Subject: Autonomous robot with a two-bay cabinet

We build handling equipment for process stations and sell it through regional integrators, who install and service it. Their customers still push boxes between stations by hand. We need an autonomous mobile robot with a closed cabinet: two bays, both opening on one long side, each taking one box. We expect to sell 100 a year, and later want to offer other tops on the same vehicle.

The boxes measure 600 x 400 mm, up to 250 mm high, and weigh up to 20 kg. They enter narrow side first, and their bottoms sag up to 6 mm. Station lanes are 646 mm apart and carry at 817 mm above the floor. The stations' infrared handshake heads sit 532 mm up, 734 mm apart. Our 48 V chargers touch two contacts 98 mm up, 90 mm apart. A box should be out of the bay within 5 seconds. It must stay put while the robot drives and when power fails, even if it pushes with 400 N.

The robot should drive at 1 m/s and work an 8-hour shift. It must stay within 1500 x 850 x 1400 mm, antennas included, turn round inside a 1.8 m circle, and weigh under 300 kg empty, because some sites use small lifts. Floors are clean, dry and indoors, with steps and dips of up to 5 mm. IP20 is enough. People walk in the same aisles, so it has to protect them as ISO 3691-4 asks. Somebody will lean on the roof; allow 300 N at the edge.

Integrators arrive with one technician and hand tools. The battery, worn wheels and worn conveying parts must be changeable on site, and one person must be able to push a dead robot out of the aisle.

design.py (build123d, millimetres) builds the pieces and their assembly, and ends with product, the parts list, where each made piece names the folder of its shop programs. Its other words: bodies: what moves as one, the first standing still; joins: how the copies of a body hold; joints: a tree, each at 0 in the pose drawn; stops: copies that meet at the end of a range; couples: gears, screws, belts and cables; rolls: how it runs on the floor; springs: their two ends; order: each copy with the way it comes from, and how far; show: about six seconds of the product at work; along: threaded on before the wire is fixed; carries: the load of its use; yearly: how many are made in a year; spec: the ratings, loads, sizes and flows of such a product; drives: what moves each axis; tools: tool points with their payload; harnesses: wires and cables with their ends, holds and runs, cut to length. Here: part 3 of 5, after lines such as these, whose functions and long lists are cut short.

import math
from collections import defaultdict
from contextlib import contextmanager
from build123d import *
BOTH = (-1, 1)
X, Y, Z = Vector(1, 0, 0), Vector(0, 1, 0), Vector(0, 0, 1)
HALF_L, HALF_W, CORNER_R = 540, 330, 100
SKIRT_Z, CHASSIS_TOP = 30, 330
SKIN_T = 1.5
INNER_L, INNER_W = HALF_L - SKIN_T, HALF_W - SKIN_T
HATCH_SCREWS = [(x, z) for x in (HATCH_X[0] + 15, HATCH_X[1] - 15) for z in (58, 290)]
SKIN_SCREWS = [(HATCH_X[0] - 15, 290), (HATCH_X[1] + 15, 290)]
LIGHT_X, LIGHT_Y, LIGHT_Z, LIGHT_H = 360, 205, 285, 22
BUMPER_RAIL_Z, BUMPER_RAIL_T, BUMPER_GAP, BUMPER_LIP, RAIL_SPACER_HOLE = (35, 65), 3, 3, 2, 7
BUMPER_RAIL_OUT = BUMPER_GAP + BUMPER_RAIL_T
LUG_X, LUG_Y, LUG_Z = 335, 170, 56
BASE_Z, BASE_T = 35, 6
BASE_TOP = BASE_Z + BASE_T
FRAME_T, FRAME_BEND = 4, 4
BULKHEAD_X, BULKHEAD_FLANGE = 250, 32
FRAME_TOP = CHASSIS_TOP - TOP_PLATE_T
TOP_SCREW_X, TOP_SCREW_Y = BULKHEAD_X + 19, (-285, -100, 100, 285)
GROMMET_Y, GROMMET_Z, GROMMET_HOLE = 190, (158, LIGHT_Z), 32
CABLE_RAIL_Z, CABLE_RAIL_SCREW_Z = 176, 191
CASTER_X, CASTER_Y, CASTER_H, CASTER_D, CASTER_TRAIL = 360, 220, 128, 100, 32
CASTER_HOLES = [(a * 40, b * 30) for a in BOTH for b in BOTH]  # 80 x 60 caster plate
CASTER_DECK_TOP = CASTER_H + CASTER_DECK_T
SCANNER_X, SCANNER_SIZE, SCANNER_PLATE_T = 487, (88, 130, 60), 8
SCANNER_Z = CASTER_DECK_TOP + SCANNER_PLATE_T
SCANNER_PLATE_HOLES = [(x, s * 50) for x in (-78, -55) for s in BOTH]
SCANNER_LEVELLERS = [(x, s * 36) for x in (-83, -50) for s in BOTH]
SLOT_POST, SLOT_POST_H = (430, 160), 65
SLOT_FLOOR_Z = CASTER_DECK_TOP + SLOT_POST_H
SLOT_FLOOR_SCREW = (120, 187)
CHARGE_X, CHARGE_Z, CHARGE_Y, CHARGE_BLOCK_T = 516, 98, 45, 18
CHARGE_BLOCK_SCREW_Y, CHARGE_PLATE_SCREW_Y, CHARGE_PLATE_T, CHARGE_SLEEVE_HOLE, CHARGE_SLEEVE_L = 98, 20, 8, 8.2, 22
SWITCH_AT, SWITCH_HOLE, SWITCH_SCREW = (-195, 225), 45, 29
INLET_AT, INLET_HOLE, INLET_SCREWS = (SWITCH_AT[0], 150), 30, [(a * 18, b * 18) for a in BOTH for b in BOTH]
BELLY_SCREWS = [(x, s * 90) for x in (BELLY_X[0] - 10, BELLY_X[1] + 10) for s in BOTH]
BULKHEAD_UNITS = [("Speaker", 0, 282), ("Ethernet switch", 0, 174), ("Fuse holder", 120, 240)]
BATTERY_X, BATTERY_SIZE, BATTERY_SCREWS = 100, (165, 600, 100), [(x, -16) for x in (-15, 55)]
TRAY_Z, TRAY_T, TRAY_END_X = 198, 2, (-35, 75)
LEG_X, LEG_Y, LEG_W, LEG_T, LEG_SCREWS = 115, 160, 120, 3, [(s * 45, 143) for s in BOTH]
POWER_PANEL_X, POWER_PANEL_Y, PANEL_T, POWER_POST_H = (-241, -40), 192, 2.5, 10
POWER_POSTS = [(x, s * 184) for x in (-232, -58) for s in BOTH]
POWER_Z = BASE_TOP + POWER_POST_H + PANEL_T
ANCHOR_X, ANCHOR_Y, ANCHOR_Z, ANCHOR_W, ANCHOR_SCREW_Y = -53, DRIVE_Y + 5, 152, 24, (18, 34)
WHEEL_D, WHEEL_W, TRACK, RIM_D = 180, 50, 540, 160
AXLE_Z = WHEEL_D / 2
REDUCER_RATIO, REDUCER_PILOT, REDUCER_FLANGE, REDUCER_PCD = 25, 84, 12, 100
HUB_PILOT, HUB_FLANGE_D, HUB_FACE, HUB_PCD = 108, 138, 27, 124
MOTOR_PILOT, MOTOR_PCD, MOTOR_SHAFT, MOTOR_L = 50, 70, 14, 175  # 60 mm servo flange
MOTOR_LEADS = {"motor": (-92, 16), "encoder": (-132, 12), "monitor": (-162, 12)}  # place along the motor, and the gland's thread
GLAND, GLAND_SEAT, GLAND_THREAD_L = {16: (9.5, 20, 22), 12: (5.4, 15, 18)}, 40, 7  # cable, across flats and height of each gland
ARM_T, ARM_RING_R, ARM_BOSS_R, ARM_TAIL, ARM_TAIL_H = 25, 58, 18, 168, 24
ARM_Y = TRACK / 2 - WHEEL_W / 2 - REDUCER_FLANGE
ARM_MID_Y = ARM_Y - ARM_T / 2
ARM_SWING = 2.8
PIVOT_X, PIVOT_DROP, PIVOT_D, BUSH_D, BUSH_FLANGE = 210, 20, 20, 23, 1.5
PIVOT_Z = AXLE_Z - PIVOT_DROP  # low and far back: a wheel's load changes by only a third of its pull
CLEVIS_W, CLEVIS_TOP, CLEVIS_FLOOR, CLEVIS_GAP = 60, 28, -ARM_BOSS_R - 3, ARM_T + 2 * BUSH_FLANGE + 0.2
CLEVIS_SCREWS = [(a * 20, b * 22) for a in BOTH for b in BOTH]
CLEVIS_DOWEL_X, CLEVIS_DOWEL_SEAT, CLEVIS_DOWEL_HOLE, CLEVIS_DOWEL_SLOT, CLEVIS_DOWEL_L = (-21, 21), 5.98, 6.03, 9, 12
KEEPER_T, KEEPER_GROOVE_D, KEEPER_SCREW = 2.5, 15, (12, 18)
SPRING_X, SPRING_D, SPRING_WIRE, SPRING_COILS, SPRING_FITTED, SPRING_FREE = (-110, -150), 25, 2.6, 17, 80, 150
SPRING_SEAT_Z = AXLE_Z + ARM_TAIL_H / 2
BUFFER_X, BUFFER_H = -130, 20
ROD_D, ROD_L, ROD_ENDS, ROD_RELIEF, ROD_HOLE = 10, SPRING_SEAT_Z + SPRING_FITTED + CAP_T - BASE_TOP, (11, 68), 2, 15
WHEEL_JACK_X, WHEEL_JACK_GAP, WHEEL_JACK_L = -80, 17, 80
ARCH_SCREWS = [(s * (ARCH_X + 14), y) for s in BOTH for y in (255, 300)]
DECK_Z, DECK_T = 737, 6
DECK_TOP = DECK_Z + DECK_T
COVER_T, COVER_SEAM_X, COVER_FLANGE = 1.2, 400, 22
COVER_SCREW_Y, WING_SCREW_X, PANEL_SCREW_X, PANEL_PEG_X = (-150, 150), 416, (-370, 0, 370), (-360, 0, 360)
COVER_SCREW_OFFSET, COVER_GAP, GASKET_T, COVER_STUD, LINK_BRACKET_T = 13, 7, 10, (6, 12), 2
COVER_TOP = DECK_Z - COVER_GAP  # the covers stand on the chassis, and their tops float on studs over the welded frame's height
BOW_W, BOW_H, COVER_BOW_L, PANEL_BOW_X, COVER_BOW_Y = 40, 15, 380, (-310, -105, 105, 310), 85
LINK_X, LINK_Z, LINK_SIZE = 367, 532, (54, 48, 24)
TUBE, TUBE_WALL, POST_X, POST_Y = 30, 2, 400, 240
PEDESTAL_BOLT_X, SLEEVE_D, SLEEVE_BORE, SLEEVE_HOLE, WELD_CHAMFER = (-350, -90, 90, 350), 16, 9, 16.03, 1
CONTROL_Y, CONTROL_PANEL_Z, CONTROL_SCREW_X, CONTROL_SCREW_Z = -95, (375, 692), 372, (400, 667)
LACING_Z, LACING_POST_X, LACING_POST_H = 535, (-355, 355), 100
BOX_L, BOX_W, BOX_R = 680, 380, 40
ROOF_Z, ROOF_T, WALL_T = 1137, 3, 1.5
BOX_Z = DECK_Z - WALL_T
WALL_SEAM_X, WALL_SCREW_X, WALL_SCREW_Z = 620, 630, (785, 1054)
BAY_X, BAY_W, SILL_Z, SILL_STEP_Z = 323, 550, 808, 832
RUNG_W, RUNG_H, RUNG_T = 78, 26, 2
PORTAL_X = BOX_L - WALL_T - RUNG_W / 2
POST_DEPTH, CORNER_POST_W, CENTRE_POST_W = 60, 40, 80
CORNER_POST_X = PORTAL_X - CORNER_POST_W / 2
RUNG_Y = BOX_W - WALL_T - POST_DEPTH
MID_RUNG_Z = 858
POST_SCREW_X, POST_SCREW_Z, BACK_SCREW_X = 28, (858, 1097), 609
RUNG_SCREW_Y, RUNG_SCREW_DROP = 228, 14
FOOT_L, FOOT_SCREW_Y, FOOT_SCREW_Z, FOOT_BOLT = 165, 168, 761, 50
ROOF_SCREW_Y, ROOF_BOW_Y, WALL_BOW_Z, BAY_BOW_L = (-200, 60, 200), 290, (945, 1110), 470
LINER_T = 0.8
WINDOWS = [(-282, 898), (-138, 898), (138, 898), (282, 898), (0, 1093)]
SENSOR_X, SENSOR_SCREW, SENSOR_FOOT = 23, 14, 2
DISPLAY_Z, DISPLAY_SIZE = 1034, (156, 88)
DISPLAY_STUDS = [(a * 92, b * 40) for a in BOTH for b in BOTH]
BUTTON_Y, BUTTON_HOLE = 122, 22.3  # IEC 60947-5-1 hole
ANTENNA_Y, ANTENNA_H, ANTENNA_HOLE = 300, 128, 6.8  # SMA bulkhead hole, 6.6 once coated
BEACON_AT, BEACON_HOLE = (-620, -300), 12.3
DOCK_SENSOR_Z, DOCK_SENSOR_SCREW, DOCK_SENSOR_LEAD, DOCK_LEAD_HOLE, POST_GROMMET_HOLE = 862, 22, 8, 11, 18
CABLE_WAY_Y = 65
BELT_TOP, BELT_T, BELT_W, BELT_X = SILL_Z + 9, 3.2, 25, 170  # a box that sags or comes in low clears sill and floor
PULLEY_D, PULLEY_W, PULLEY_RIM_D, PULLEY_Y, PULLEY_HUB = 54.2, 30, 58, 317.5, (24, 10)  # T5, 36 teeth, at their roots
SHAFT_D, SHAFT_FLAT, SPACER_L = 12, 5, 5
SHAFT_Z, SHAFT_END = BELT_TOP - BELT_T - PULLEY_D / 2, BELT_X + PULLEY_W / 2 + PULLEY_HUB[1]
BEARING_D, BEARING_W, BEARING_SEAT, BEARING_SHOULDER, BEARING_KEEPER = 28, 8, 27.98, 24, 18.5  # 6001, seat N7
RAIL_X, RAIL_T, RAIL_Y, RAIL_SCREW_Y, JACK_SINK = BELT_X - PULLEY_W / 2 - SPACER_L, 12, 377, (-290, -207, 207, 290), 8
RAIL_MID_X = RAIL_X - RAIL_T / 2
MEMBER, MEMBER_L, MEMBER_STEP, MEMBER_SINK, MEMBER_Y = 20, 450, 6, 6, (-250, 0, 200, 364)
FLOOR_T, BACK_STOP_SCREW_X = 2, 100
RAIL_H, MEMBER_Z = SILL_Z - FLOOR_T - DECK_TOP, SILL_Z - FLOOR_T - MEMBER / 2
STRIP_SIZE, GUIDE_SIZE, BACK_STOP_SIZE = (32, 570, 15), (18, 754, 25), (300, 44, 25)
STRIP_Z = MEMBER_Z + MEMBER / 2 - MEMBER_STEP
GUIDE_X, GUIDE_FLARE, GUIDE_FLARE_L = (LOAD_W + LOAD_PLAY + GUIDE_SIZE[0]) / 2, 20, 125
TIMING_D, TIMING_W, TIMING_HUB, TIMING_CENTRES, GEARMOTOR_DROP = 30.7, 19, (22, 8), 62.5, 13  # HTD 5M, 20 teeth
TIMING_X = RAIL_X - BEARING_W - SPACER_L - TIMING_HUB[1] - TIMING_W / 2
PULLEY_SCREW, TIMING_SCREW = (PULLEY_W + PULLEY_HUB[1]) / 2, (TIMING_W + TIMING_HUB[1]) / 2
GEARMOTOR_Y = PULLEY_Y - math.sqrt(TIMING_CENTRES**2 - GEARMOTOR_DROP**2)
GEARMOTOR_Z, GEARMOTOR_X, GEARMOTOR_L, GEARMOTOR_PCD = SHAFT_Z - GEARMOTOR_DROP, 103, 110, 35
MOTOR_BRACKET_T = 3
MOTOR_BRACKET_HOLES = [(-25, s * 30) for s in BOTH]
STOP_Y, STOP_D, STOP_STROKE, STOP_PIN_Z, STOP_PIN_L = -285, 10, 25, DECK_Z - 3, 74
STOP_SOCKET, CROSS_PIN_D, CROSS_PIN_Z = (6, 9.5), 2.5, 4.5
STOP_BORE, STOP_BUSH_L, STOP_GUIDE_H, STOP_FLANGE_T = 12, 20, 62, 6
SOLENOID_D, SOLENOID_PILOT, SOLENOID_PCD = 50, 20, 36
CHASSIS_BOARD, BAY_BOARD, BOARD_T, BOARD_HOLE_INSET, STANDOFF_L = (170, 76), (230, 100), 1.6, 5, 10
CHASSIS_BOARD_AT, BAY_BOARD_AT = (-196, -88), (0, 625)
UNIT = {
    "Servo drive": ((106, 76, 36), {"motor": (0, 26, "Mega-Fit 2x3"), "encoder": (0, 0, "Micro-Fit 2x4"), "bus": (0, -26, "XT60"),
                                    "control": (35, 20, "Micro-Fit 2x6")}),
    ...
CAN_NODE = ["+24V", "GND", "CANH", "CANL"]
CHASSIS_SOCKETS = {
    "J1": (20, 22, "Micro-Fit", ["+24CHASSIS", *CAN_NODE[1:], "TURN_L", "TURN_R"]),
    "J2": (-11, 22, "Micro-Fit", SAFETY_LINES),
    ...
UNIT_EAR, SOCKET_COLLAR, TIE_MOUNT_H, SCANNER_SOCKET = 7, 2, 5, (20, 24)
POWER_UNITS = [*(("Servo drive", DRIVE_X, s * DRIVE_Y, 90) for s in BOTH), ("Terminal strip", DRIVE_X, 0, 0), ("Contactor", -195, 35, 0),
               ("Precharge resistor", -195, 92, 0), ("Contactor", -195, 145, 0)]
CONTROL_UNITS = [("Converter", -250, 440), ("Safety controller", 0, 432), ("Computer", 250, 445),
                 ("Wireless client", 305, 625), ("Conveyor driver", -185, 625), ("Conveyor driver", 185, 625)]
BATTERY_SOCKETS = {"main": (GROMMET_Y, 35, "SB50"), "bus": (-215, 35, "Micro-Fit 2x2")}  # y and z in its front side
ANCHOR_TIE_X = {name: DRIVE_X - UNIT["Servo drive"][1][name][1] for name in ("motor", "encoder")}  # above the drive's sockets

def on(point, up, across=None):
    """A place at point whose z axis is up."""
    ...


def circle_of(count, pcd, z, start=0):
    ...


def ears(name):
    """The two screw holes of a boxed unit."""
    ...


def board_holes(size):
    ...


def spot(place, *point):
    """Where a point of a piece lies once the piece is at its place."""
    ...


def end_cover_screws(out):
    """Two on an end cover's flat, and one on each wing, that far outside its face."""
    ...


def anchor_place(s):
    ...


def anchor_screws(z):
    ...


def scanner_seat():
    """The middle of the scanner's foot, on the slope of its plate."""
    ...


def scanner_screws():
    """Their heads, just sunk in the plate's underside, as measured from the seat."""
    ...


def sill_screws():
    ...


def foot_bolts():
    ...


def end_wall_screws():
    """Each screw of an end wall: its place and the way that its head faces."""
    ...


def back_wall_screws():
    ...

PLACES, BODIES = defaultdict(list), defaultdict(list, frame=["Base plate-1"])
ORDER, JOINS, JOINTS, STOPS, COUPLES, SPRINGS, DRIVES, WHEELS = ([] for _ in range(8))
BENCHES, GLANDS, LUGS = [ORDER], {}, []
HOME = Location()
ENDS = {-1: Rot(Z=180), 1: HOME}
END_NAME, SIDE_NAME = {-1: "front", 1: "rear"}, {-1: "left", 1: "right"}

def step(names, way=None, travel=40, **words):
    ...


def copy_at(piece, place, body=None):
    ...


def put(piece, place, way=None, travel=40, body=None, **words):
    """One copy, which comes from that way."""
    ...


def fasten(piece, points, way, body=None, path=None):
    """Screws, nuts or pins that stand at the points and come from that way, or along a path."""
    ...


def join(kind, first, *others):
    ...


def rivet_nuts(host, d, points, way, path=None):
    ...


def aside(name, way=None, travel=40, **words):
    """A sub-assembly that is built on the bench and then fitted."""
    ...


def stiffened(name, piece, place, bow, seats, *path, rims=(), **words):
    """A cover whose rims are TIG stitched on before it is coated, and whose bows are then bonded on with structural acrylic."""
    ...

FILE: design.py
def hinge(name, parent, at, axis, **words):
    JOINTS.append({"name": name, "type": "hinge", "on": parent, "moves": name, "at": at, "axis": axis, **words})


def weld_chassis_frame():
    """MAG fillet welds, in a jig."""
    base = put("Base plate", HOME)
    bulkheads = []
    for end in ENDS.values():
        bulkheads.append(put("Bulkhead", end, Z))
        join("weld", bulkheads[-1], base)
        join("weld", put("Caster deck", end, Z, 100), base, bulkheads[-1])
        for s in BOTH:
            join("weld", put("Skin lug", end * Pos(INNER_L, s * LUG_Y, BASE_TOP), Z), base)
            join("weld", put("Skin lug", end * Pos(LUG_X, s * INNER_W, BASE_TOP) * Rot(Z=s * 90), Z), base)
    for s, y in ((-1, -INNER_W), (1, INNER_W - FRAME_T)):
        join("weld", put("Side frame", Pos(0, y, 0), s * Y), base, *bulkheads)
    join("weld", put("Charge mount", Pos(CHARGE_X, 0, CHARGE_Z), Z), base)


def fit_caster(e, s):
    name, at = f"{END_NAME[e]} {SIDE_NAME[s]} caster", Pos(e * CASTER_X, s * CASTER_Y, 0)
    axle = spot(at, CASTER_TRAIL, 0, CASTER_D / 2)
    parts = [copy_at("Caster plate", at), copy_at("Caster fork", at, name), copy_at("Caster wheel", on(axle, Y), name + " wheel")]
    step(parts, -Z, CASTER_H)
    fasten("Button screw M8x20", [spot(at, x, y, CASTER_H - 4) for x, y in CASTER_HOLES], -Z)
    fasten("Lock nut M8", [spot(at, x, y, CASTER_DECK_TOP) for x, y in CASTER_HOLES], Z)
    hinge(name, "frame", spot(at, 0, 0, 115), Z)
    hinge(name + " wheel", name, axle, -Y)
    WHEELS.append([name + " wheel", parts[2]])


def axle_place(s):
    return on((0, s * ARM_Y, AXLE_Z), s * Y, X)


def motor_place(s):
    return on((0, s * (ARM_Y - ARM_T), AXLE_Z), s * Y, -s * X)


def fit_drive(s):
    side, out, axle, motor = SIDE_NAME[s], s * Y, axle_place(s), motor_place(s)
    arm, wheel, rotor = f"{side} arm", f"{side} wheel", f"{side} rotor"
    y = s * ARM_MID_Y
    join("press", "Base plate-1", *fasten(f"Dowel 6x{CLEVIS_DOWEL_L}", [(PIVOT_X + x, y, BASE_Z + CLEVIS_DOWEL_L) for x in CLEVIS_DOWEL_X], -Z))
    put("Pivot clevis", Pos(PIVOT_X, y, PIVOT_Z) * ENDS[-s], Z, 300)
    fasten("Button screw M8x20", [(PIVOT_X + a, y + b, BASE_Z) for a, b in CLEVIS_SCREWS], -Z)
    buffer = put("Rubber buffer", Pos(BUFFER_X, y, BASE_TOP), Z)
    with aside(f"{side} drive", Z, 330):
        lever = put("Drive arm", on((0, y - ARM_T / 2, AXLE_Z), -Y, X), body=arm)
        for e in BOTH:
            join("press", lever, put("Pivot bush", on((PIVOT_X, y + e * ARM_T / 2, PIVOT_Z), e * Y), e * Y, body=arm))
        reducer = [copy_at("Reducer case", axle, arm), copy_at("Reducer hub", axle, wheel),
                   copy_at("Reducer input", Pos(0, s * ARM_T, 0) * motor, rotor)]
        step(reducer, out)
        fasten("Cap screw M6x35", [spot(axle, *p) for p in circle_of(6, REDUCER_PCD, -ARM_T)], -out, arm)
        servo = [copy_at("Drive motor", motor, arm), copy_at("Drive rotor", motor, rotor)]
        step(servo, -out)
        fasten("Cap screw M5x16", [spot(motor, *p) for p in circle_of(4, MOTOR_PCD, -8, 45)], -out, arm)
        for lead, (z, thread) in MOTOR_LEADS.items():
            GLANDS[s, lead] = put(f"Gland M{thread}", on(spot(motor, 0, GLAND_SEAT, z), Z), Z, body=arm)
        with aside(f"{side} tyre", out, 60):
            rim = put("Wheel rim", axle, body=wheel)
            tread = put("Wheel tread", axle, body=wheel, in_place="poured")  # the rim stands in the tread's mould
        fasten("Cap screw M6x35", [spot(axle, *p) for p in circle_of(8, HUB_PCD, REDUCER_FLANGE + WHEEL_W - 10)], out, wheel)
        # Run down onto the base plate through the hatch, this screw lifts the wheel, and a dead robot rolls on its casters.
        with aside(f"{side} wheel jack", Z, 50):
            put(f"Hex screw M8x{WHEEL_JACK_L}", Pos(WHEEL_JACK_X, y, BASE_TOP + WHEEL_JACK_GAP + WHEEL_JACK_L), body=arm)
            put("Thin nut M8", Pos(WHEEL_JACK_X, y, SPRING_SEAT_Z), -Z, 50, arm)
    join("overmould", tread, rim)
    face = y - s * CLEVIS_W / 2  # pin and keeper are reached through the rear belly cover
    put("Pivot pin", on((PIVOT_X, face, PIVOT_Z), -out), -out, 80)
    put("Keeper plate", Pos(PIVOT_X, face - s * KEEPER_T / 2, PIVOT_Z), path=[6 * Z, -60 * out])
    fasten("Cap screw M5x16", [(PIVOT_X + e * KEEPER_SCREW[0], face - s * KEEPER_T, PIVOT_Z + KEEPER_SCREW[1]) for e in BOTH], -out)
    with aside(f"{side} wheel arch", path=[60 * Z, -4 * out, 240 * Z]):
        join("weld", put("Wheel arch", ENDS[s]), put("Arch cheek", ENDS[s], -out))  # TIG stitches
    fasten("Button screw M5x8", [(s * a, s * b, BASE_TOP + SKIN_T) for a, b in ARCH_SCREWS], Z)
    top, shoulder = SPRING_SEAT_Z + SPRING_FITTED, BASE_TOP + ROD_L
    for x in SPRING_X:
        put("Guide rod", Pos(x, y, BASE_TOP), Z, 200)
        fasten("Thin nut M8", [(x, y, BASE_Z)], -Z)  # locks the rod in the tapped plate
        spring = put("Arm spring", Pos(x, y, SPRING_SEAT_Z), Z, 150)
        cap = put("Spring cap", Pos(x, y, top), Z, 130)
        put("Washer M8", Pos(x, y, shoulder), Z, 60)
        put("Lock nut M8", Pos(x, y, shoulder + 1.6), Z, 60)
        SPRINGS.append({"copy": spring, "from": ["frame", (x, y, top)], "to": [arm, (x, y, SPRING_SEAT_Z)]})
    # The floor holds the arm against its springs: 10 mm up on a bump, 10 mm down into a dip.
    hinge(arm, "frame", (PIVOT_X, y, PIVOT_Z), Y, range=[-ARM_SWING, ARM_SWING], holds_by="load")
    hinge(wheel, arm, (0, s * TRACK / 2, AXLE_Z), -Y)
    hinge(rotor, arm, spot(motor, 0, 0, 0), -Y)
    STOPS.extend([{"joint": arm, "at": -ARM_SWING, "between": [lever, buffer]}, {"joint": arm, "at": ARM_SWING, "between": [lever, cap]}])
    COUPLES.append({"follows": rotor, "drive": wheel, "ratio": REDUCER_RATIO, "between": [reducer[2], reducer[1]], "unit": True})
    DRIVES.append({"joint": wheel, "by": servo, "rated": 28, "peak": 84, "speed": 636, "brake": True})
    WHEELS.append([wheel, tread])


def power_unit(k):
    _, x, y, turn = POWER_UNITS[k]
    return Pos(x, y, POWER_Z) * Rot(Z=turn)


def fit_board(piece, size, face, way, panel):
    """A board on six standoffs that are clinched into the panel."""
    join("press", panel, *fasten("Standoff M3x10", [spot(face, x, y, -PANEL_T) for x, y in board_holes(size)], way))
    put(piece, face * Pos(0, 0, STANDOFF_L - PANEL_T), way)
    fasten("Cap screw M3x6", [spot(face, x, y, STANDOFF_L - PANEL_T + BOARD_T) for x, y in board_holes(size)], way)


def fit_units(units, way, panel=None):
    """On rivet nuts in a panel, or else in the tapped bulkhead."""
    seats = [spot(place, *ear) for name, place in units for ear in ears(name)]
    if panel:
        rivet_nuts(panel, 4, seats, way)
    step([copy_at(name, place) for name, place in units], way, 80)
    fasten("Button screw M4x10" if panel else "Button screw M4x8", [seat + 2 * way for seat in seats], way)


BATTERY_PLACE = Pos(BATTERY_X, 0, TRAY_Z + TRAY_T)
SWITCH_PLACE = on((SWITCH_AT[0], INNER_W, SWITCH_AT[1]), Y, Z)
INLET_PLACE = on((INLET_AT[0], INNER_W, INLET_AT[1]), Y, Z)
CONTROL_FACE = on((0, CONTROL_Y, 0), -Y, X)

def fit_chassis_electrics():
    fasten("Hex spacer M5x10", [(x, y, BASE_TOP) for x, y in POWER_POSTS], Z)
    with aside("power panel", Z, 300):
        panel = put("Power panel", Pos(0, 0, POWER_Z))
        fit_board("Chassis board", CHASSIS_BOARD, Pos(*CHASSIS_BOARD_AT, POWER_Z) * Rot(Z=90), Z, panel)
        fit_units([(unit[0], power_unit(k)) for k, unit in enumerate(POWER_UNITS)], Z, panel)
        rivet_nuts(panel, 4, anchor_screws(POWER_Z), Z)
        step([copy_at("Cable anchor", anchor_place(s)) for s in BOTH], Z)
        fasten("Button screw M4x10", anchor_screws(POWER_Z + PANEL_T), Z)
    fasten("Button screw M5x8", [(x, y, POWER_Z) for x, y in POWER_POSTS], Z)
    fit_units([(name, on((FRAME_T - BULKHEAD_X, y, z), X, Y)) for name, y, z in BULKHEAD_UNITS], X)
    put("Earthing strap", Pos(0, 0, BASE_Z), -Z)
    fasten("Button screw M5x8", [(0, 0, BASE_Z - 2)], -Z)
    step([copy_at("Cable rail", Pos(0, s * GROMMET_Y, CABLE_RAIL_Z)) for s in BOTH], Z, 160)
    for e in BOTH:
        fasten("Button screw M4x8", [(e * (BULKHEAD_X - FRAME_T - PANEL_T), s * GROMMET_Y, CABLE_RAIL_SCREW_Z) for s in BOTH], -e * X)
    for k, e in enumerate(BOTH, 1):
        for s in BOTH:
            for z in GROMMET_Z:
                join("snap", put("Bulkhead grommet", on((e * BULKHEAD_X, s * GROMMET_Y, z), -e * X), e * X), f"Bulkhead-{k}")
    with aside("charging block", X, 40):
        put("Charge block", Pos(CHARGE_X, 0, CHARGE_Z))
        for s in BOTH:
            put("Charge plate", Pos(CHARGE_X + CHARGE_BLOCK_T, s * CHARGE_Y, CHARGE_Z), X)
        fasten("Button screw M5x25", [(CHARGE_X, a * CHARGE_Y + b * CHARGE_PLATE_SCREW_Y, CHARGE_Z) for a in BOTH for b in BOTH], -X)
        # Each terminal has its own screw, and a brass sleeve that stands 4 proud of the block: no plastic lies in that joint.
        terminals = [(CHARGE_X + CHARGE_BLOCK_T - CHARGE_SLEEVE_L, s * CHARGE_Y, CHARGE_Z) for s in BOTH]
        step([copy_at("Contact sleeve", on(p, X)) for p in terminals], -X)
        fasten("Button screw M5x30", terminals, -X)
    fasten("Cap screw M5x20", [(CHARGE_X + CHARGE_BLOCK_T - 6, s * CHARGE_BLOCK_SCREW_Y, CHARGE_Z) for s in BOTH], X)
    for e, end in ENDS.items():
        place = end * Pos(SCANNER_X, 0, SCANNER_Z)
        with aside(f"{END_NAME[e]} scanner", Z, 200):
            put("Scanner plate", place)
            seat = place * scanner_seat()
            put("Scanner", seat, Z)
            fasten("Countersunk screw M5x12", [spot(seat, *p) for p in scanner_screws()], -Plane(seat).z_dir)
        fasten("Cap screw M6x16", [spot(place, x, y, 0) for x, y in SCANNER_PLATE_HOLES], Z)
        fasten("Set screw M5x8", [spot(place, x, y, 0) for x, y in SCANNER_LEVELLERS], Z)  # they trim the scan plane


def fit_battery_tray():
    with aside("battery tray", Z, 300):
        tray = put("Battery tray", Pos(BATTERY_X, 0, TRAY_Z))
        join("weld", tray, *[put("Tray leg", Pos(LEG_X, 0, 0) * end, -Z) for end in ENDS.values()])
        rivet_nuts(tray, 5, [spot(BATTERY_PLACE, x, BATTERY_SIZE[1] / 2, z) for x, z in BATTERY_SCREWS], Y)
    fasten("Button screw M5x12", [(LEG_X + x, s * y, BASE_Z) for x, y in LEG_SCREWS for s in BOTH], -Z)


def fit_end_skin(e):
    end, out = ENDS[e], e * X
    fasten("Hex spacer M4x65", [spot(end, SLOT_POST[0], s * SLOT_POST[1], CASTER_DECK_TOP) for s in BOTH], Z)
    put("Slot floor", end, path=[10 * Z, 3 * out, 65 * Z, 330 * out])
    fasten("Button screw M4x8", [spot(end, SLOT_POST[0], s * SLOT_POST[1], SLOT_FLOOR_Z + SKIN_T) for s in BOTH], Z)
    fasten("Button screw M4x8", [spot(end, BULKHEAD_X + SKIN_T, s * SLOT_FLOOR_SCREW[0], SLOT_FLOOR_SCREW[1]) for s in BOTH], out)
    with aside(f"{END_NAME[e]} skin", out, 450):
        skin = put(f"{END_NAME[e].title()} skin", end)
        brow = put(f"{END_NAME[e].title()} brow", end, out)
        join("weld", brow, skin)
        join("weld", put("Slot ceiling", end, Z, 100), brow)  # TIG stitches
        for s in BOTH:
            place = end * Pos(0, 0, LIGHT_Z) * Rot(X=90 - s * 90)
            inward = -e * (X + s * Y).normalized()
            lens = put("Light lens", place, inward)
            join("glue", lens, skin if e > 0 > s else brow, put("Light strip", place, inward))  # acrylic foam tape
    x, z = SKIN_SCREWS[e > 0]
    with aside(f"{END_NAME[e]} bumper rail", out, 280):
        rail = put("Bumper rail", end)
        join("press", rail, *fasten("Rail spacer", [(e * (HALF_L + BUMPER_GAP), s * LUG_Y, LUG_Z) for s in BOTH], -out))
        for s in BOTH:
            join("press", rail, *fasten("Rail spacer", [(e * LUG_X, s * (HALF_W + BUMPER_GAP), LUG_Z)], -s * Y))
    for s in BOTH:
        fasten("Button screw M4x8", [(x, s * HALF_W, z)], s * Y)
        fasten("Button screw M4x12", [(e * LUG_X, s * (HALF_W + BUMPER_RAIL_OUT), LUG_Z)], s * Y)
    fasten("Button screw M4x12", [(e * (HALF_L + BUMPER_RAIL_OUT), s * LUG_Y, LUG_Z) for s in BOTH], out)


def fit_safety_edge(e):
    """It peels off by hand, and the skin's screws lie open."""
    join("snap", put("Safety edge", ENDS[e], e * X, 280), f"Bumper rail-{1 + (e > 0)}")


def fit_main_switch():
    put("Main switch", SWITCH_PLACE, Y, 60)
    fasten("Button screw M4x8", [spot(SWITCH_PLACE, s * SWITCH_SCREW, 0, 3) for s in BOTH], Y)


def fit_charging_socket():
    put("Charging socket", INLET_PLACE, Y, 60)
    fasten("Button screw M4x8", [spot(INLET_PLACE, x, y, 3) for x, y in INLET_SCREWS], Y)


def fit_terminal_boots():
    for lug in LUGS:
        join("press", put("Terminal boot", on(lug["at"], lug["row"], lug["out"]), lug["row"], 20), lug["on"])


def close_chassis():
    for e, end in ENDS.items():
        put("Belly cover", end, -Z)
        fasten("Button screw M5x8", [(e * x, y, BASE_Z - SKIN_T) for x, y in BELLY_SCREWS], -Z)
    for k, e in enumerate(BOTH, 1):
        rivet_nuts(f"Bulkhead-{k}", 6, [(e * TOP_SCREW_X, y, FRAME_TOP) for y in TOP_SCREW_Y], Z)
    put("Top plate", HOME, Z)
    fasten("Cap screw M6x25", [(e * TOP_SCREW_X, y, CHASSIS_TOP) for e in BOTH for y in TOP_SCREW_Y], Z)


def fit_battery_and_hatches():
    """The pack goes in last, through the far hatch, and comes out the same way."""
    put("Battery", BATTERY_PLACE, Y, 700)
    fasten("Button screw M5x12", [spot(BATTERY_PLACE, x, BATTERY_SIZE[1] / 2 + 2, z) for x, z in BATTERY_SCREWS], Y)
    for k, (s, y) in enumerate(((-1, -HALF_W), (1, INNER_W)), 1):
        join("glue", put("Hatch lintel", Pos(0, y, 0), s * Y), f"Side frame-{k}")  # acrylic foam tape
        put("Side hatch", Pos(0, y, 0), s * Y)
        fasten("Button screw M4x8", [(x, s * HALF_W, z) for x, z in HATCH_SCREWS], s * Y)


def link_place(e):
    return Pos(e * LINK_X, LINK_SIZE[2] - HALF_W - 1, LINK_Z) * Rot(Y=90 - e * 90)


def fit_pedestal():
    join("press", "Top plate-1", *fasten("Dowel 8x20", [(0, s * POST_Y, FRAME_TOP) for s in BOTH], Z))
    levels = (CHASSIS_TOP + TUBE / 2, DECK_Z - TUBE / 2)
    with aside("pedestal frame", Z, 60):  # MAG welded
        rails = [put("Pedestal rail", Pos(0, -POST_Y, levels[0]))]
        tubes = [put("Pedestal cross tube", Pos(e * POST_X, 0, levels[0]), Y) for e in BOTH]
        rails.append(put("Pedestal rail", Pos(0, POST_Y, levels[0]), Y))
        for tube in tubes:
            join("weld", tube, *rails)
        for s, low in zip(BOTH, rails[:]):
            posts = [put("Pedestal post", Pos(e * POST_X, s * POST_Y, 0), Z) for e in BOTH]
            rails.append(put("Pedestal rail", Pos(0, s * POST_Y, levels[1]), Z))
            for post in posts:
                join("weld", post, low, rails[-1])
        for e, low in zip(BOTH, tubes):
            upright = put("Panel upright", Pos(0, CONTROL_Y + PANEL_T + FRAME_T / 2, 0) * ENDS[e], Z)
            join("weld", upright, low)
            join("weld", put("Pedestal cross tube", Pos(e * POST_X, 0, levels[1]), Z), *rails[2:], upright)
        for rail, place, way in zip(rails, PLACES["Pedestal rail"], (-Z, -Z, Z, Z)):
            join("weld", rail, *fasten("Rail sleeve", [spot(place, x, 0) - way * TUBE / 2 for x in PEDESTAL_BOLT_X], way, path=[40 * way]))
    bolts = [(x, s * POST_Y) for x in PEDESTAL_BOLT_X for s in BOTH]
    fasten("Cap screw M8x40", [(*p, CHASSIS_TOP + TUBE) for p in bolts], Z)
    with aside("control panel", -Y, 300):  # units, plugs and fuses face the open side's cover
        panel = put("Control panel", CONTROL_FACE)
        fit_board("Bay board", BAY_BOARD, CONTROL_FACE * Pos(*BAY_BOARD_AT), -Y, panel)
        fit_units([(name, CONTROL_FACE * Pos(x, z)) for name, x, z in CONTROL_UNITS], -Y, panel)
        rivet_nuts(panel, 5, [spot(CONTROL_FACE, x, LACING_Z) for x in LACING_POST_X], -Y)
        fasten("Hex spacer M5x100", [spot(CONTROL_FACE, x, LACING_Z) for x in LACING_POST_X], -Y)
        put("Lacing bar", CONTROL_FACE * Pos(0, LACING_Z, LACING_POST_H), -Y)
        fasten("Button screw M5x8", [spot(CONTROL_FACE, x, LACING_Z, LACING_POST_H + PANEL_T) for x in LACING_POST_X], -Y)
    fasten("Button screw M5x8", [spot(CONTROL_FACE, e * CONTROL_SCREW_X, z) for e in BOTH for z in CONTROL_SCREW_Z], -Y)
    for k, e in enumerate(BOTH, 1):
        place = link_place(e)
        rivet_nuts(f"Pedestal post-{k}", 4, [(e * (POST_X - TUBE / 2), -POST_Y, LINK_Z + s * 14) for s in BOTH], -e * X)
        with aside(f"{END_NAME[e]} link", -Y, 120):
            put("Link bracket", place)
            put("Optical link", place, -Y)
            fasten("Cap screw M3x8", [spot(place, -10, 2, s * 15) for s in BOTH], Y)
        fasten("Button screw M4x10", [(e * (POST_X - TUBE / 2 - LINK_BRACKET_T), -POST_Y, LINK_Z + s * 14) for s in BOTH], -e * X,
               path=[-e * 70 * X, -200 * Y])
    put("Deck", HOME, Z)
    fasten("Cap screw M8x50", [(*p, DECK_TOP) for p in bolts], Z)
    for p in bolts:
        fasten("Lock nut M8", [(*p, DECK_Z - TUBE)], -Z)


def close_pedestal():
    middle = (CHASSIS_TOP + COVER_TOP) / 2
    for e, end in ENDS.items():
        seats = [Pos(HALF_L - COVER_T - BOW_H / 2, s * COVER_BOW_Y, middle) * Rot(Z=90) for s in BOTH]
        stiffened(f"{END_NAME[e]} cover", "Pedestal end cover", end, "Cover bow", seats, e * 300 * X, rims=[("Cover foot", -Z), ("Cover brim", Z)])
        for x, y in end_cover_screws(-COVER_SCREW_OFFSET):
            fasten("Button screw M4x8", [(e * x, y, CHASSIS_TOP + COVER_T)], Z, path=[45 * Z, e * (320 - x) * X, math.copysign(600, y) * Y])
        fasten("Cover stud", [(e * x, y, DECK_Z) for x, y in end_cover_screws(COVER_SCREW_OFFSET)], -Z)
    for s, piece in ((-1, "Pedestal side panel"), (1, "Pedestal back panel")):
        fasten("Cap screw M3x8", [(x, s * (HALF_W - COVER_SCREW_OFFSET), CHASSIS_TOP) for x in PANEL_PEG_X], Z)  # their heads are the pegs
        join("glue", put("Panel gasket", ENDS[s], -Z), "Deck-1")
        seats = [Pos(x, HALF_W - COVER_T - BOW_H / 2, middle) for x in PANEL_BOW_X]
        lean = {"at": (0, s * HALF_W, CHASSIS_TOP), "axis": -s * X, "angle": 2}  # it is stood on the pegs, and swung in
        stiffened(f"{SIDE_NAME[s]} panel", piece, ENDS[s], "Cover bow", seats, 3 * Z, s * 80 * Y, turn=lean)
        fasten("Cover stud", [(x, s * (HALF_W + COVER_SCREW_OFFSET), DECK_Z) for x in PANEL_SCREW_X], -Z)


def under_deck(y, z=DECK_Z):
    """The way in through the side of the pedestal that the control panel leaves free."""
    return [(DECK_Z - 60 - z) * Z, (600 if y > CONTROL_Y else -600) * Y]


def bearing(place, way, inner_body, outer_body):
    rings = [copy_at("Bearing inner ring", place, inner_body), copy_at("Bearing outer ring", place, outer_body)]
    step(rings, way)
    return rings


def build_idler(bay, name, s):
    """An idler on its stub axle, drawn along the rail's slot by a jack screw."""
    body, inward = f"{name} {END_NAME[s]} idler", -s * X
    place = on((bay + s * BELT_X, -PULLEY_Y, SHAFT_Z), inward, Y)
    with aside(body, -inward, 60):
        pulley = put("Idler pulley", place, body=body)
        for z, way in ((PULLEY_W / 2 - BEARING_W, inward), (-PULLEY_W / 2, -inward)):
            join("press", pulley, bearing(place * Pos(0, 0, z), way, None, body)[1])
        put("Idler axle", place, inward, 50)
        put("E-clip", place * Pos(0, 0, -PULLEY_W / 2 - 1.2), -Y, 30)
    fasten("Washer M8", [(bay + s * (RAIL_X - RAIL_T), -PULLEY_Y, SHAFT_Z)], inward)
    fasten("Thin nut M8", [(bay + s * (RAIL_X - RAIL_T - 1.6), -PULLEY_Y, SHAFT_Z)], inward)
    fasten("Cap screw M4x60", [(bay + s * RAIL_MID_X, JACK_SINK - RAIL_Y, SHAFT_Z)], -Y)
    hinge(body, "frame", place.position, X)
    return body, pulley


def gearmotor_place(e):
    return on((e * BAY_X + GEARMOTOR_X, GEARMOTOR_Y, GEARMOTOR_Z), X, Z)


def fit_conveyor(e):
    bay, name = e * BAY_X, f"{END_NAME[e]} conveyor"
    motor, face = f"{name} motor", gearmotor_place(e)

    def shaft_at(x, way=X):
        return on((bay + x, PULLEY_Y, SHAFT_Z), way, Z)

    with aside(name, Z, 100):
        idlers = {}
        for s in BOTH:
            with aside(f"{name} {END_NAME[s]} rail", s * X, 70):
                rail = put(f"{END_NAME[s].title()} conveyor rail", Pos(bay + s * RAIL_X, 0, DECK_TOP))
                join("press", rail, bearing(shaft_at(s * RAIL_X, -s * X), s * X, name, None)[1])
                for piece, x in (("Large washer M4", RAIL_X), ("Button screw M4x10", RAIL_X + 1)):  # they keep the outer ring on its shoulder
                    fasten(piece, [(bay + s * x, PULLEY_Y + b * BEARING_KEEPER, SHAFT_Z) for b in BOTH], s * X)
                idlers[s] = build_idler(bay, name, s)
            if s < 0:
                with aside(f"{name} shaft", X, 70):
                    put("Cross shaft", Pos(bay, PULLEY_Y, SHAFT_Z), body=name)
                    driven = put("Shaft timing pulley", shaft_at(TIMING_X), X, 120, name)
                    fasten("Set screw M4x6", [(bay + TIMING_X + TIMING_SCREW, PULLEY_Y, SHAFT_Z + SHAFT_FLAT + 6)], Z, name)
                    put("Shaft spacer", shaft_at(RAIL_X - BEARING_W, -X), X, 70, name)
                # To change this belt in the bay, the shaft is slid 65 forward, out of the rear rail.
                span = Vector(0, PULLEY_Y - GEARMOTOR_Y, GEARMOTOR_DROP)
                toothed = put("Toothed belt", on(shaft_at(TIMING_X).position - span / 2, X, span), in_place="wound")
        step([copy_at("Cross member", Pos(bay, y, MEMBER_Z)) for y in MEMBER_Y], Z)
        fasten("Cap screw M5x25", [(bay + s * RAIL_MID_X, y, DECK_TOP + RAIL_H - MEMBER_SINK) for s in BOTH for y in MEMBER_Y], Z)
        step([copy_at("Wear strip", Pos(bay + s * BELT_X, 0, STRIP_Z)) for s in BOTH], Z)
        fasten("Button screw M4x16", [(bay + s * BELT_X, y, STRIP_Z + STRIP_SIZE[2] / 2) for s in BOTH for y in MEMBER_Y[:-1]], Z)
        put("Shaft spacer", shaft_at(RAIL_X), X, 60, name)
        pulleys = {s: put("Drive pulley", shaft_at(s * BELT_X, s * X), s * X, 60, name) for s in BOTH}
        fasten("Set screw M5x8", [(bay + s * (BELT_X + PULLEY_SCREW), PULLEY_Y, SHAFT_Z + SHAFT_FLAT + 8) for s in BOTH], Z, name)
    for y in RAIL_SCREW_Y:
        fasten("Button screw M6x16", [(bay + s * RAIL_MID_X, y, DECK_Z) for s in BOTH], -Z, path=under_deck(y))
    # The endless belts are slipped on slack over the free ends of the cross members
    belts = {s: put("Carrying belt", on((bay + s * BELT_X, 0, SHAFT_Z), X, Y), in_place="wound") for s in BOTH}
    with aside(motor, path=[-28 * X, 100 * Z]):
        put("Gearmotor bracket", Pos(face.position))
        gearmotor = [copy_at("Gearmotor", face), copy_at("Gearmotor shaft", face, motor)]
        step(gearmotor, -X)
        fasten("Cap screw M3x8", [spot(face, *p) for p in circle_of(4, GEARMOTOR_PCD, MOTOR_BRACKET_T, 45)], X)
        driving = put("Motor timing pulley", face * Pos(0, 0, TIMING_X - GEARMOTOR_X), X, 60, motor)
        fasten("Set screw M4x6", [(bay + TIMING_X + TIMING_SCREW, GEARMOTOR_Y, GEARMOTOR_Z + 9)], Z, motor)
    fasten("Button screw M4x8", [(bay + GEARMOTOR_X + x, GEARMOTOR_Y + y, DECK_TOP + MOTOR_BRACKET_T) for x, y in MOTOR_BRACKET_HOLES], Z)
    hinge(name, "frame", shaft_at(RAIL_X).position, X)
    hinge(motor, "frame", face.position, X)
    COUPLES.append({"follows": motor, "drive": name, "between": [driving, driven], "belt": toothed})
    COUPLES.extend({"follows": idlers[s][0], "drive": name, "between": [idlers[s][1], pulleys[s]], "belt": belts[s]} for s in BOTH)
    # 180 mm a turn: 91 N and 0.2 m/s at the belts, where 20 kg on fabric and acetal ask 59 N.
    DRIVES.append({"joint": name, "by": gearmotor, "rated": 2.6, "peak": 4.8, "speed": 400, "brake": False})


def fit_stop_and_floor(e):
    bay, name = e * BAY_X, f"{END_NAME[e]} load stop"
    under, above = Pos(bay, STOP_Y, DECK_Z), Pos(bay, STOP_Y, DECK_TOP)
    with aside(f"{name} guide", Z, 80):
        guide = put("Stop guide", above)
        join("press", guide, *[put("Stop bush", above * Pos(0, 0, STOP_GUIDE_H - k * STOP_BUSH_L), Z, 50) for k in (2, 1)])
    with aside(f"{name} pin", path=[-78 * Z, -150 * Y]):
        solenoid = [copy_at("Solenoid", under), copy_at("Solenoid plunger", under, name)]
        step(solenoid)
        pin = put("Stop pin", Pos(bay, STOP_Y, STOP_PIN_Z), Z, body=name)
        join("press", pin, *fasten("Spring pin", [(bay, STOP_Y, STOP_PIN_Z + CROSS_PIN_Z)], X, name))
    fasten("Cap screw M4x20", [spot(above, *p) for p in circle_of(4, SOLENOID_PCD, STOP_FLANGE_T, 45)], Z)
    put("Bay floor", Pos(bay, 0, SILL_Z), Z)
    for s in BOTH:
        put("Side guide", Pos(bay + s * GUIDE_X, 0, SILL_Z + GUIDE_SIZE[2] / 2) * Rot(Y=90 - s * 90), Z)
    fasten("Button screw M5x40", [(bay + s * GUIDE_X, y, SILL_Z + GUIDE_SIZE[2]) for s in BOTH for y in MEMBER_Y], Z)
    put("Back stop", Pos(bay, MEMBER_Y[-1], SILL_Z), Z)
    fasten("Cap screw M4x25", [(bay + s * BACK_STOP_SCREW_X, MEMBER_Y[-1], SILL_Z + BACK_STOP_SIZE[2] - 12) for s in BOTH], Z)
    JOINTS.append({"name": name, "type": "slide", "on": "frame", "moves": name, "at": (bay, STOP_Y, MEMBER_Z), "axis": Z, "range": [0, STOP_STROKE]})
    STOPS.extend({"joint": name, "at": at, "between": solenoid[::-1]} for at in (0, STOP_STROKE))
    # 12 N up by the spring, 28 N down by the coil against it. The belts draw the load to the back stop before the pin drops.
    DRIVES.append({"joint": name, "by": solenoid, "rated": 12, "peak": 28, "speed": 50, "brake": False})


def fit_portal(e, posts):
    """Two posts, two rungs and two feet, TIG welded. The middle one is the divider."""
    x = e * PORTAL_X
    with aside(f"{END_NAME.get(e, 'middle')} portal", Z, 120):
        def post(piece, s, way=None):
            return put(piece, Pos(e * CORNER_POST_X, s * (RUNG_Y + POST_DEPTH / 2), 0) * ENDS[e or s], way)

        def cross_rung(piece, z, windows, back):
            if e:
                return put(piece, Pos(x, 0, z), Y)
            with aside(f"studded {piece.lower()}", Y, 40):
                name = put(piece, Pos(x, 0, z))
                studs = [copy_at("Stud M3x10", sensor_place(a, w) * Pos(0, b * SENSOR_SCREW, -RUNG_T)) for w in windows for a in BOTH for b in BOTH]
                step(studs, back, 40)
            join("press", name, *studs)
            return name

        near, feet = post(posts[0], -1), {}
        rungs = [cross_rung("Mid rung", MID_RUNG_Z, WINDOWS[:4], -Z), cross_rung("Head rung", ROOF_Z, WINDOWS[4:], Z)]
        far = post(posts[1], 1, Y)
        for s, upright in zip(BOTH, (near, far)):
            feet[s] = put("Portal foot", Pos(x, s * (RUNG_Y - FOOT_L / 2), DECK_TOP) * Rot(Y=180), -Z)
            join("weld", upright, *rungs, feet[s])
        for s, upright in zip(BOTH, (near, far)):  # the nuts are set after coating
            rivet_nuts(feet[s], 5, [(x, y, DECK_TOP) for at, y in foot_bolts() if at == x and y * s > 0], -Z)
            seats = [(b * POST_SCREW_X, z) for b in BOTH for z in POST_SCREW_Z]
            if e:
                seats = [(e * WALL_SCREW_X, z) for z in WALL_SCREW_Z] + [(e * BACK_SCREW_X, z) for z in POST_SCREW_Z if s > 0]
                rivet_nuts(feet[s], 4, [(x + e * RUNG_W / 2, s * FOOT_SCREW_Y, FOOT_SCREW_Z)], e * X)
            rivet_nuts(upright, 4, [(at, s * (BOX_W - WALL_T), z) for at, z in seats], s * Y)
        rivet_nuts(rungs[1], 5, [(x, y, ROOF_Z) for y in ROOF_SCREW_Y], Z)
        for host, z, flanges in ((rungs[0], MID_RUNG_Z, [b for b in BOTH if b != e]), (rungs[1], ROOF_Z, BOTH)):
            for b in flanges:
                rivet_nuts(host, 4, [(x + b * RUNG_W / 2, s * RUNG_SCREW_Y, z - RUNG_SCREW_DROP) for s in BOTH], b * X)
    for y in (y for at, y in foot_bolts() if at == x):
        fasten("Button screw M5x16", [(x, y, DECK_Z)], -Z, path=None if e else under_deck(y))
    join("snap", put("Rung grommet", on((x, CABLE_WAY_Y, MID_RUNG_Z), -Z), Z), rungs[0])


def sensor_place(e, window):
    """Those of the low windows stand on the mid rung, the high one hangs from the head rung."""
    y, z = window
    return on((e * SENSOR_X, y, MID_RUNG_Z), Z, e * X) if z < DISPLAY_Z else on((e * SENSOR_X, y, ROOF_Z - RUNG_T), -Z, e * X)


DISPLAY_PLACE = on((WALL_T - BOX_L, 0, DISPLAY_Z), X, Y)
DOCK_PLACE = Pos(-BACK_SCREW_X, WALL_T - BOX_W, DOCK_SENSOR_Z)


def fit_enclosure():
    for e, posts in ((-1, ("Sensor post", "Back post")), (0, ("Centre post", "Centre post")), (1, ("Corner post", "Back post"))):
        fit_portal(e, posts)
    join("snap", put("Post grommet", on((-CORNER_POST_X, -RUNG_Y, DOCK_SENSOR_Z + DOCK_SENSOR_LEAD), -Y), Y), "Sensor post-1")
    for windows, way in ((WINDOWS[:4], Z), (WINDOWS[4:], -Z)):
        places = [sensor_place(e, w) for w in windows for e in BOTH]
        step([copy_at("Beam sensor", p) for p in places], way)
        for place in places:
            fasten("Lock nut M3", [spot(place, 0, s * SENSOR_SCREW, SENSOR_FOOT) for s in BOTH], way,
                   path=[60 * way, 5 * place.position.X * X, 400 * Z])
    stiffened("roof", "Roof", Pos(0, 0, ROOF_Z), "Bay bow", [Pos(a * BAY_X, b * ROOF_BOW_Y, -BOW_H / 2) for a in BOTH for b in BOTH], 40 * Z)
    top, under = ROOF_Z + ROOF_T, ROOF_Z - RUNG_T
    fasten("Button screw M5x12", [(e * PORTAL_X, y, top) for e in (-1, 0, 1) for y in ROOF_SCREW_Y], Z)
    for e in BOTH:
        put("Stop button", Pos(e * PORTAL_X, BUTTON_Y, top), Z, 60)
        # The selector's knob turns 45 degrees each way (reset, brake release) and springs back, and the stop button latches
        step([copy_at(piece, Pos(e * PORTAL_X, -BUTTON_Y, top)) for piece in ("Reset selector", "Selector knob")], Z, 60)
    step([copy_at("Button nut", on((a * PORTAL_X, b * BUTTON_Y, under), -Z)) for a in BOTH for b in BOTH], -Z, 50)
    step([copy_at("Beacon", Pos(*BEACON_AT, top)), copy_at("Beacon dome", Pos(*BEACON_AT, top))], Z)
    fasten("Beacon nut", [(*BEACON_AT, under)], -Z, path=[-50 * Z, -150 * X])
    fasten("Antenna", [(PORTAL_X, s * ANTENNA_Y, top) for s in BOTH], Z)
    for piece, z in (("Washer M6", under), ("Antenna nut", under - 1.6)):  # the coax is plugged on afterwards
        fasten(piece, [(PORTAL_X, s * ANTENNA_Y, z) for s in BOTH], -Z, path=[-50 * Z, 150 * X])
    for e, end in ENDS.items():
        with aside(f"{END_NAME[e]} wall", e * X, 80):
            wall = put(f"{END_NAME[e].title()} wall", end)
            if e < 0:
                join("press", wall, *[put("Stud M3x10", DISPLAY_PLACE * Pos(x, y, -WALL_T), -X) for x, y in DISPLAY_STUDS])
                put("Display", DISPLAY_PLACE, X)
                fasten("Lock nut M3", [spot(DISPLAY_PLACE, x, y, 2) for x, y in DISPLAY_STUDS], X)
            for y, z in WINDOWS:  # self-adhesive; the high one at the front clears the display
                join("glue", wall, put("Reflector", end * Pos(BOX_L - WALL_T, y, z + 8 * (z > DISPLAY_Z)), -e * X))
        for way in (X, Y, -Y):
            fasten("Button screw M4x10", [spot(end, *p) for p, w in end_wall_screws() if w == way], e * way)
    seats = [Pos(e * BAY_X, BOX_W - WALL_T - BOW_H / 2, z) * Rot(X=90) for e in BOTH for z in WALL_BOW_Z]
    stiffened("back wall", "Back wall", HOME, "Bay bow", seats, 40 * Y)
    fasten("Button screw M4x10", back_wall_screws(), Y)
    put("Sill fascia", HOME, -Y)
    fasten("Button screw M4x8", [(x, y, BOX_Z) for x, y in sill_screws()], -Z)
    put("Post cover", Pos(0, -BOX_W, 0), -Y)
    fasten("Button screw M4x10", [(s * POST_SCREW_X, -BOX_W, z) for s in BOTH for z in POST_SCREW_Z], -Y)


def close_enclosure():
    rivet_nuts("Sensor post-1", 3, [spot(DOCK_PLACE, 0, 0, s * DOCK_SENSOR_SCREW) for s in BOTH], -Y)
    put("Dock sensor", DOCK_PLACE, -Y)
    fasten("Cap screw M3x10", [spot(DOCK_PLACE, 0, -4, s * DOCK_SENSOR_SCREW) for s in BOTH], -Y)
    for x, e in ((-PORTAL_X, 1), (0, -1), (0, 1), (PORTAL_X, -1)):
        place = Pos(x + e * RUNG_W / 2, 0, 0) * ENDS[e]
        put("Bay liner", place, path=[e * 15 * X, -720 * Y])
        fasten("Button screw M4x10", [spot(place, LINER_T, s * RUNG_SCREW_Y, z - RUNG_SCREW_DROP) for s in BOTH for z in (MID_RUNG_Z, ROOF_Z)], e * X)


# Wiring
#
# Rails
#   48 V, 30 A: battery, fuse, main switch, terminal strip.
#   48 V charge, 15 A: plates, charge contactor, 20 A fuse terminal, and on through main switch and fuse. The plates are dead until docked.
#   48 V hand charge, 15 A: capped socket under the main switch, its own 20 A fuse terminal, and on likewise. No contactor lies in this way:
#     with the main switch on, a charger there wakes a pack that has cut off, and feeds the converter, so that the brakes can be released.
#     At 10% of charge, off the dock, the computer shuts down and puts the pack to sleep over CAN. It holds the drives while the pack charges.
#   48 V drive bus: through the drive contactor and one 15 A fuse terminal to each servo drive (its motor is rated 10 A).
#     A resistor across the contactor precharges the drives with 0.45 A at most.
#   24 V: a converter on a 10 A fuse terminal, limited to 10 A. The bay board fuses the chassis at 4 A, computer and radio at 3 A, sensors at 1.5 A.
#     The chassis board fuses the drives' logic, encoders and brakes at 1.5 A, and the rest at 2 A. No stop cuts these.
#   24 V safe, fused at 6.3 A: through the safety controller's relays, then 3 A for the conveyor driver and solenoid of each bay, which work in turn.
# Loads
#   Wheel motor and brake, encoder: servo drive, by the motor's leads. The drive's copy of the tracks goes on to the safety controller.
#   Second encoder of each wheel: fed and read by the safety controller alone, by its own screened lead.
#   Gearmotor and Hall sensors: conveyor driver, by its lead. Solenoid and optical link: bay board, by the bay loom.
#   Beam sensors: bay board, by the divider loom. Display, beacon, docking sensor: bay board, by the cabinet loom.
#   Corner lights: chassis board, by the skin looms. Scanners and switching edges: through the chassis board to the safety controller.
#   Stop buttons, selectors and both contactors: safety controller.
# Safety controller
#   Stop: it cuts 24 V safe and takes HALT low. The drives brake at 1.5 m/s2 into the pack. After 0.8 s, or at once if the wheels leave that ramp,
#     it takes both STO lines low, the brakes set, and the contactors drop.
#   Speed: it compares each wheel's second encoder with the drive's copy of the first, and stops if they differ.
#   Fields: from both wheels' speed and direction it selects forward, reverse, turning, or the short docking field, which holds under 0.1 m/s.
#     No scanner sees the rear half of the open side, so it stops any turn that swings the rear that way on a radius under 2 m.
#     On the spot the robot turns only the other way round, where both swinging flanks are scanned.
#   Brake release: while a roof selector is held to the left and STO is low, RELEASE opens both brakes, also with a stop or an edge pressed.
#   Charging: it closes the charge contactor only at standstill, once the computer reports the charger, and watches its mirror contact.

HARNESSES = []
COLOURS = ["brown", "blue", "white", "black", "green", "yellow", "grey", "pink", "red", "violet", "orange",
           *(f"{a}-{b}" for b in ("green", "yellow", "grey", "pink", "blue") for a in ("white", "brown"))]
CORE_AMPS = {"+24IN": 7.5, "+24RELAY": 4.7, "+24SAFE": 4.5, "+24CHASSIS": 2.1, "+24BAY_F": 1.6, "+24BAY_R": 1.6, "+24PC": 1.1, "+24DRIVE": 0.45,
             "+24V": 0.3, "GND": 0.3}
SENSOR_PINS = (1, 3, 4)  # IEC 60947-5-2: plus, minus, output
MOTOR_NETS = ["U", "V", "W", "PE", "BRAKE+", "BRAKE-"]
ENCODER_NETS = ["+5V", "0V", "A+", "A-", "B+", "B-", "Z+", "Z-"]
MONITOR_NETS = [*ENCODER_NETS[:6], "SCREEN"]
GEARMOTOR_NETS = ["U", "V", "W", "+5V", "0V", "HALL1", "HALL2", "HALL3"]
FRONT_WALL_X = FRAME_T - BULKHEAD_X
COVERED_BY = {**dict.fromkeys(("Base plate", "Caster deck", "Bulkhead"), "Slot floor-1"),
              **dict.fromkeys(("Pedestal rail", "Pedestal cross tube", "Deck"), "@front conveyor"), "Top plate": "@pedestal frame",
              **dict.fromkeys(("Mid rung", "Head rung"), "@roof")}

# Free length of each stretch of each harness, in the order of its runs
FREE_LENGTHS = {
    **dict.fromkeys(("Left motor", "Right motor"), [47, 230, 21]),
    **dict.fromkeys(("Left encoder", "Right encoder"), [53, 195, 19]),
    "Left speed monitor": [19, 345, 210],
    "Right speed monitor": [19, 370, 215],
    "Hand charging": [195, 260],
    "Left drive control": [115],
    "Right drive control": [270],
    "Charge contactor coil": [205],
    "Contactor coil": [110],
    "Speaker": [245],
    "Switch supply": [105],
    "Front scanner": [155, 110, 230, 150, 225],
    "Rear scanner": [110, 155, 245, 185, 85, 125, 195, 220, 250],
    "Charging": [115, 205, 125, 180, 175, 140, 130, 195, 250],
    "Front lights": [155, 175, 215, 55],
    "Front skin": [260, 230, 175, 335, 205, 63],
    "Rear lights": [155, 175, 215, 55],
    "Rear skin": [260, 175, 305, 200, 180, 135, 170],
    "Battery": [125, 190, 290],
    "Fuse to switch": [170],
    "Switch to strip": [390],
    "Strip to contactor": [180],
    "Contactor to strip": [90],
    "Charge contactor to strip": [195],
    "Precharge": [175],
    "Left drive supply": [130],
    "Right drive supply": [150],
    "Front gearmotor": [82, 245, 305],
    "Front bay": [100, 220, 115, 170],
    "Rear gearmotor": [82, 215, 305],
    "Rear bay": [100, 220, 115, 170],
    "Divider": [165, 80, 80, 95, 95, 125, 125, 75, 75, 85, 85, 335, 125, 155, 155, 335, 370],
    "Cabinet": [180, 62, 180, 62, 105, 100, 225, 220, 220, 205, 155, 165, 170, 145, 200, 255, 175, 160, 150, 175, 180, 64, 235, 230, 205, 280, 155,
                210, 250, 150, 210, 250, 355, 250, 230, 335, 250, 230, 320],
    "Converter supply": [305, 175, 275],
    "Safety supply": [345],
    "Front conveyor driver": [145],
    "Rear conveyor driver": [145],
    "Radio link": [240],
    "Antennas": [305, 160, 320, 275, 180, 375, 340],
}


def plug(copy, name):
    """The end at a socket of a boxed unit."""
    size, sockets = UNIT[copy.rpartition("-")[0]]
    x, y, kind = sockets[name]
    return end_on(copy, kind, (x, y, size[2] + SOCKET_COLLAR), Z, X)


def battery_plug(name):
    """Plugged through a hatch, once the pack is in."""
    y, z, kind = BATTERY_SOCKETS[name]
    return {"on": "Battery-1", "by": kind, "at": spot(BATTERY_PLACE, -BATTERY_SIZE[0] / 2 - SOCKET_COLLAR, y, z), "out": -X, "row": Y,
            "after": "Battery-1"}

def panel_way(x, off, z):
    """A point that far in front of the control panel."""
    return (x, CONTROL_Y - off, z)


def end_on(copy, by, at, out, row=None, **words):
    """An end, given in its piece's own coordinates."""
    piece, _, k = copy.rpartition("-")
    place = PLACES[piece][int(k) - 1]
    ways = {key: spot(place, *way) - place.position for key, way in (("out", out), ("row", row)) if way is not None}
    return {"on": copy, "by": by, "at": spot(place, *at), **ways, **words}


def chassis(ref):
    return {"board": "Chassis board-1", "ref": ref, "keyed": f"marker sleeve {ref}"}


def bay(ref, **words):
    return {"board": "Bay board-1", "ref": ref, "keyed": f"marker sleeve {ref}", **words}


def tie(copy, at, along):
    return {"tie": copy, "at": at, "along": along}


def mount(host, point, up, along, d):
    """Sticks a tie mount on while its host lies open, and gives the hold for a bundle of diameter d."""
    path = [200 * up, -600 * Y] if "wall" in host else [50 * up, 300 * Z] if "Bulkhead" in host else [10 * up]
    if up == -Z:
        path = under_deck(*point[1:]) if point[2] < SILL_Z else [60 * up, 100 * X, -600 * Y]
    name = put("Tie mount", on(point, up, along), path=path)
    cover, done = [COVERED_BY.get(host.rpartition("-")[0])], [entry.get("put") for entry in ORDER]
    if cover in done:
        ORDER.insert(done.index(cover), ORDER.pop())
    join("glue", name, host)
    return tie(name, Vector(point) + up * (TIE_MOUNT_H + d / 2), along)


def rail_tie(s, x, d):
    """On top of a cable rail, or under it if d is negative."""
    return tie(f"Cable rail-{1 + (s > 0)}", (x, s * GROMMET_Y, CABLE_RAIL_Z + PANEL_T * (d > 0) + d / 2), X)


def cable(a, b, nets, mm2=0.25, first=1, sort="cable", amps=None, pins=None):
    """Its cores lie on the pins from first onward at a, and from 1 onward at b unless those are given."""
    cores = [[net, str(first + k), str(pins[k] if pins else 1 + k), COLOURS[k], {**CORE_AMPS, **(amps or {})}.get(net, 0.1)]
             for k, net in enumerate(nets)]
    return {"kind": f"{len(nets)}x{mm2} {'twisted-pair ' * ('CANH' in nets)}{sort}", "from": a, "to": b, "cores": cores}


def patch(a, b):
    return {"kind": "Cat6 patch cable", "d": 5, "from": a, "to": b, "amps": 0.05}


def harness(name, ends, runs, cables=(), holds=None, wires=(), wrapped=()):
    """Laid at the present step of the assembly. The runs in wrapped lie in spiral wrap."""
    lengths = iter(FREE_LENGTHS.get(name, ()))

    def measured(run):
        return [item for node in run[:-1] for item in ([node, next(lengths, 0)] if isinstance(node, str) else [node])] + run[-1:]

    runs = [*map(measured, runs), *({"via": measured(run), "cover": "spiral"} for run in wrapped)]
    HARNESSES.append({"name": name, "after": ORDER[-1]["put"][0], "ends": ends, "holds": holds or {}, "runs": runs, "cables": cables, "wires": wires})


def jumper(name, a, b, via, nets, mm2=0.25, **words):
    """One short cable from plug to plug."""
    harness(name, {"a": a, "b": b}, [["a", *via, "b"]], [cable("a", "b", nets, mm2, **words)])


def motor_lead(s, name):
    """The end of a wheel motor's flying lead, and the gland that grips it. The plug goes on after the gland."""
    z, thread = MOTOR_LEADS[name]
    end = end_on(f"Drive motor-{1 + (s > 0)}", "lead", (0, GLAND_SEAT - GLAND_THREAD_L - 3, z), Y)
    return end, {"by": GLANDS[s, name], "at": spot(motor_place(s), 0, GLAND_SEAT + GLAND[thread][2] / 2, z), "along": Z}


def wire_drives():
    """Each lead arches from its gland on the arm to a tie on the frame, and only then drops to its plug."""
    cables = {"motor": cable("drive", "motor", MOTOR_NETS, 1.5, sort="robot cable", amps=dict.fromkeys("UVW", 10)),
              "encoder": cable("drive", "motor", ENCODER_NETS, 0.14, sort="screened robot cable")}
    for k, s in enumerate(BOTH, 1):
        for name, x in ANCHOR_TIE_X.items():
            lead, gland = motor_lead(s, name)
            anchor = Vector(x, s * (ANCHOR_Y - GLAND[MOTOR_LEADS[name][1]][0] / 2), ANCHOR_Z)
            crown = (anchor + gland["at"]) / 2 + (10 - x / 2) * Z
            harness(f"{SIDE_NAME[s].title()} {name}", {"drive": {**plug(f"Servo drive-{k}", name), "fitted_in_place": True}, "motor": lead},
                    [["drive", "anchor", crown, "gland", "motor"]], [cables[name]], {"anchor": tie(f"Cable anchor-{k}", anchor, Z), "gland": gland})
    jumper("Left drive control", chassis("J7"), plug("Servo drive-1", "control"), [(-152, -76, 132)], CHASSIS_SOCKETS["J7"][3], 0.14)
    jumper("Right drive control", chassis("J8"), plug("Servo drive-2", "control"),
           [(-160, -25, 100), (-155, 30, 80), (-155, 85, 105), (-136, 130, 132)], CHASSIS_SOCKETS["J8"][3], 0.14)
    jumper("Charge contactor coil", chassis("J14"), plug("Contactor-2", "coil"), [(-215, -5, 100), (-230, 40, 105), (-210, 110, 138)],
           CHASSIS_SOCKETS["J14"][3][:4], 0.14)
    jumper("Contactor coil", chassis("J9"), plug("Contactor-1", "coil"), [(-176, -18, 120), (-185, 0, 140)], CHASSIS_SOCKETS["J9"][3], 0.14)
    jumper("Speaker", chassis("J10"), plug("Speaker-1", "bus"), [(-208, -55, 130), (-195, -55, 220), (-185, -35, 268)], CAN_NODE, 0.14)
    jumper("Switch supply", chassis("J11"), plug("Ethernet switch-1", "supply"), [(-205, -20, 105), (-190, -22, 138)], CAN_NODE[:2], 0.14)
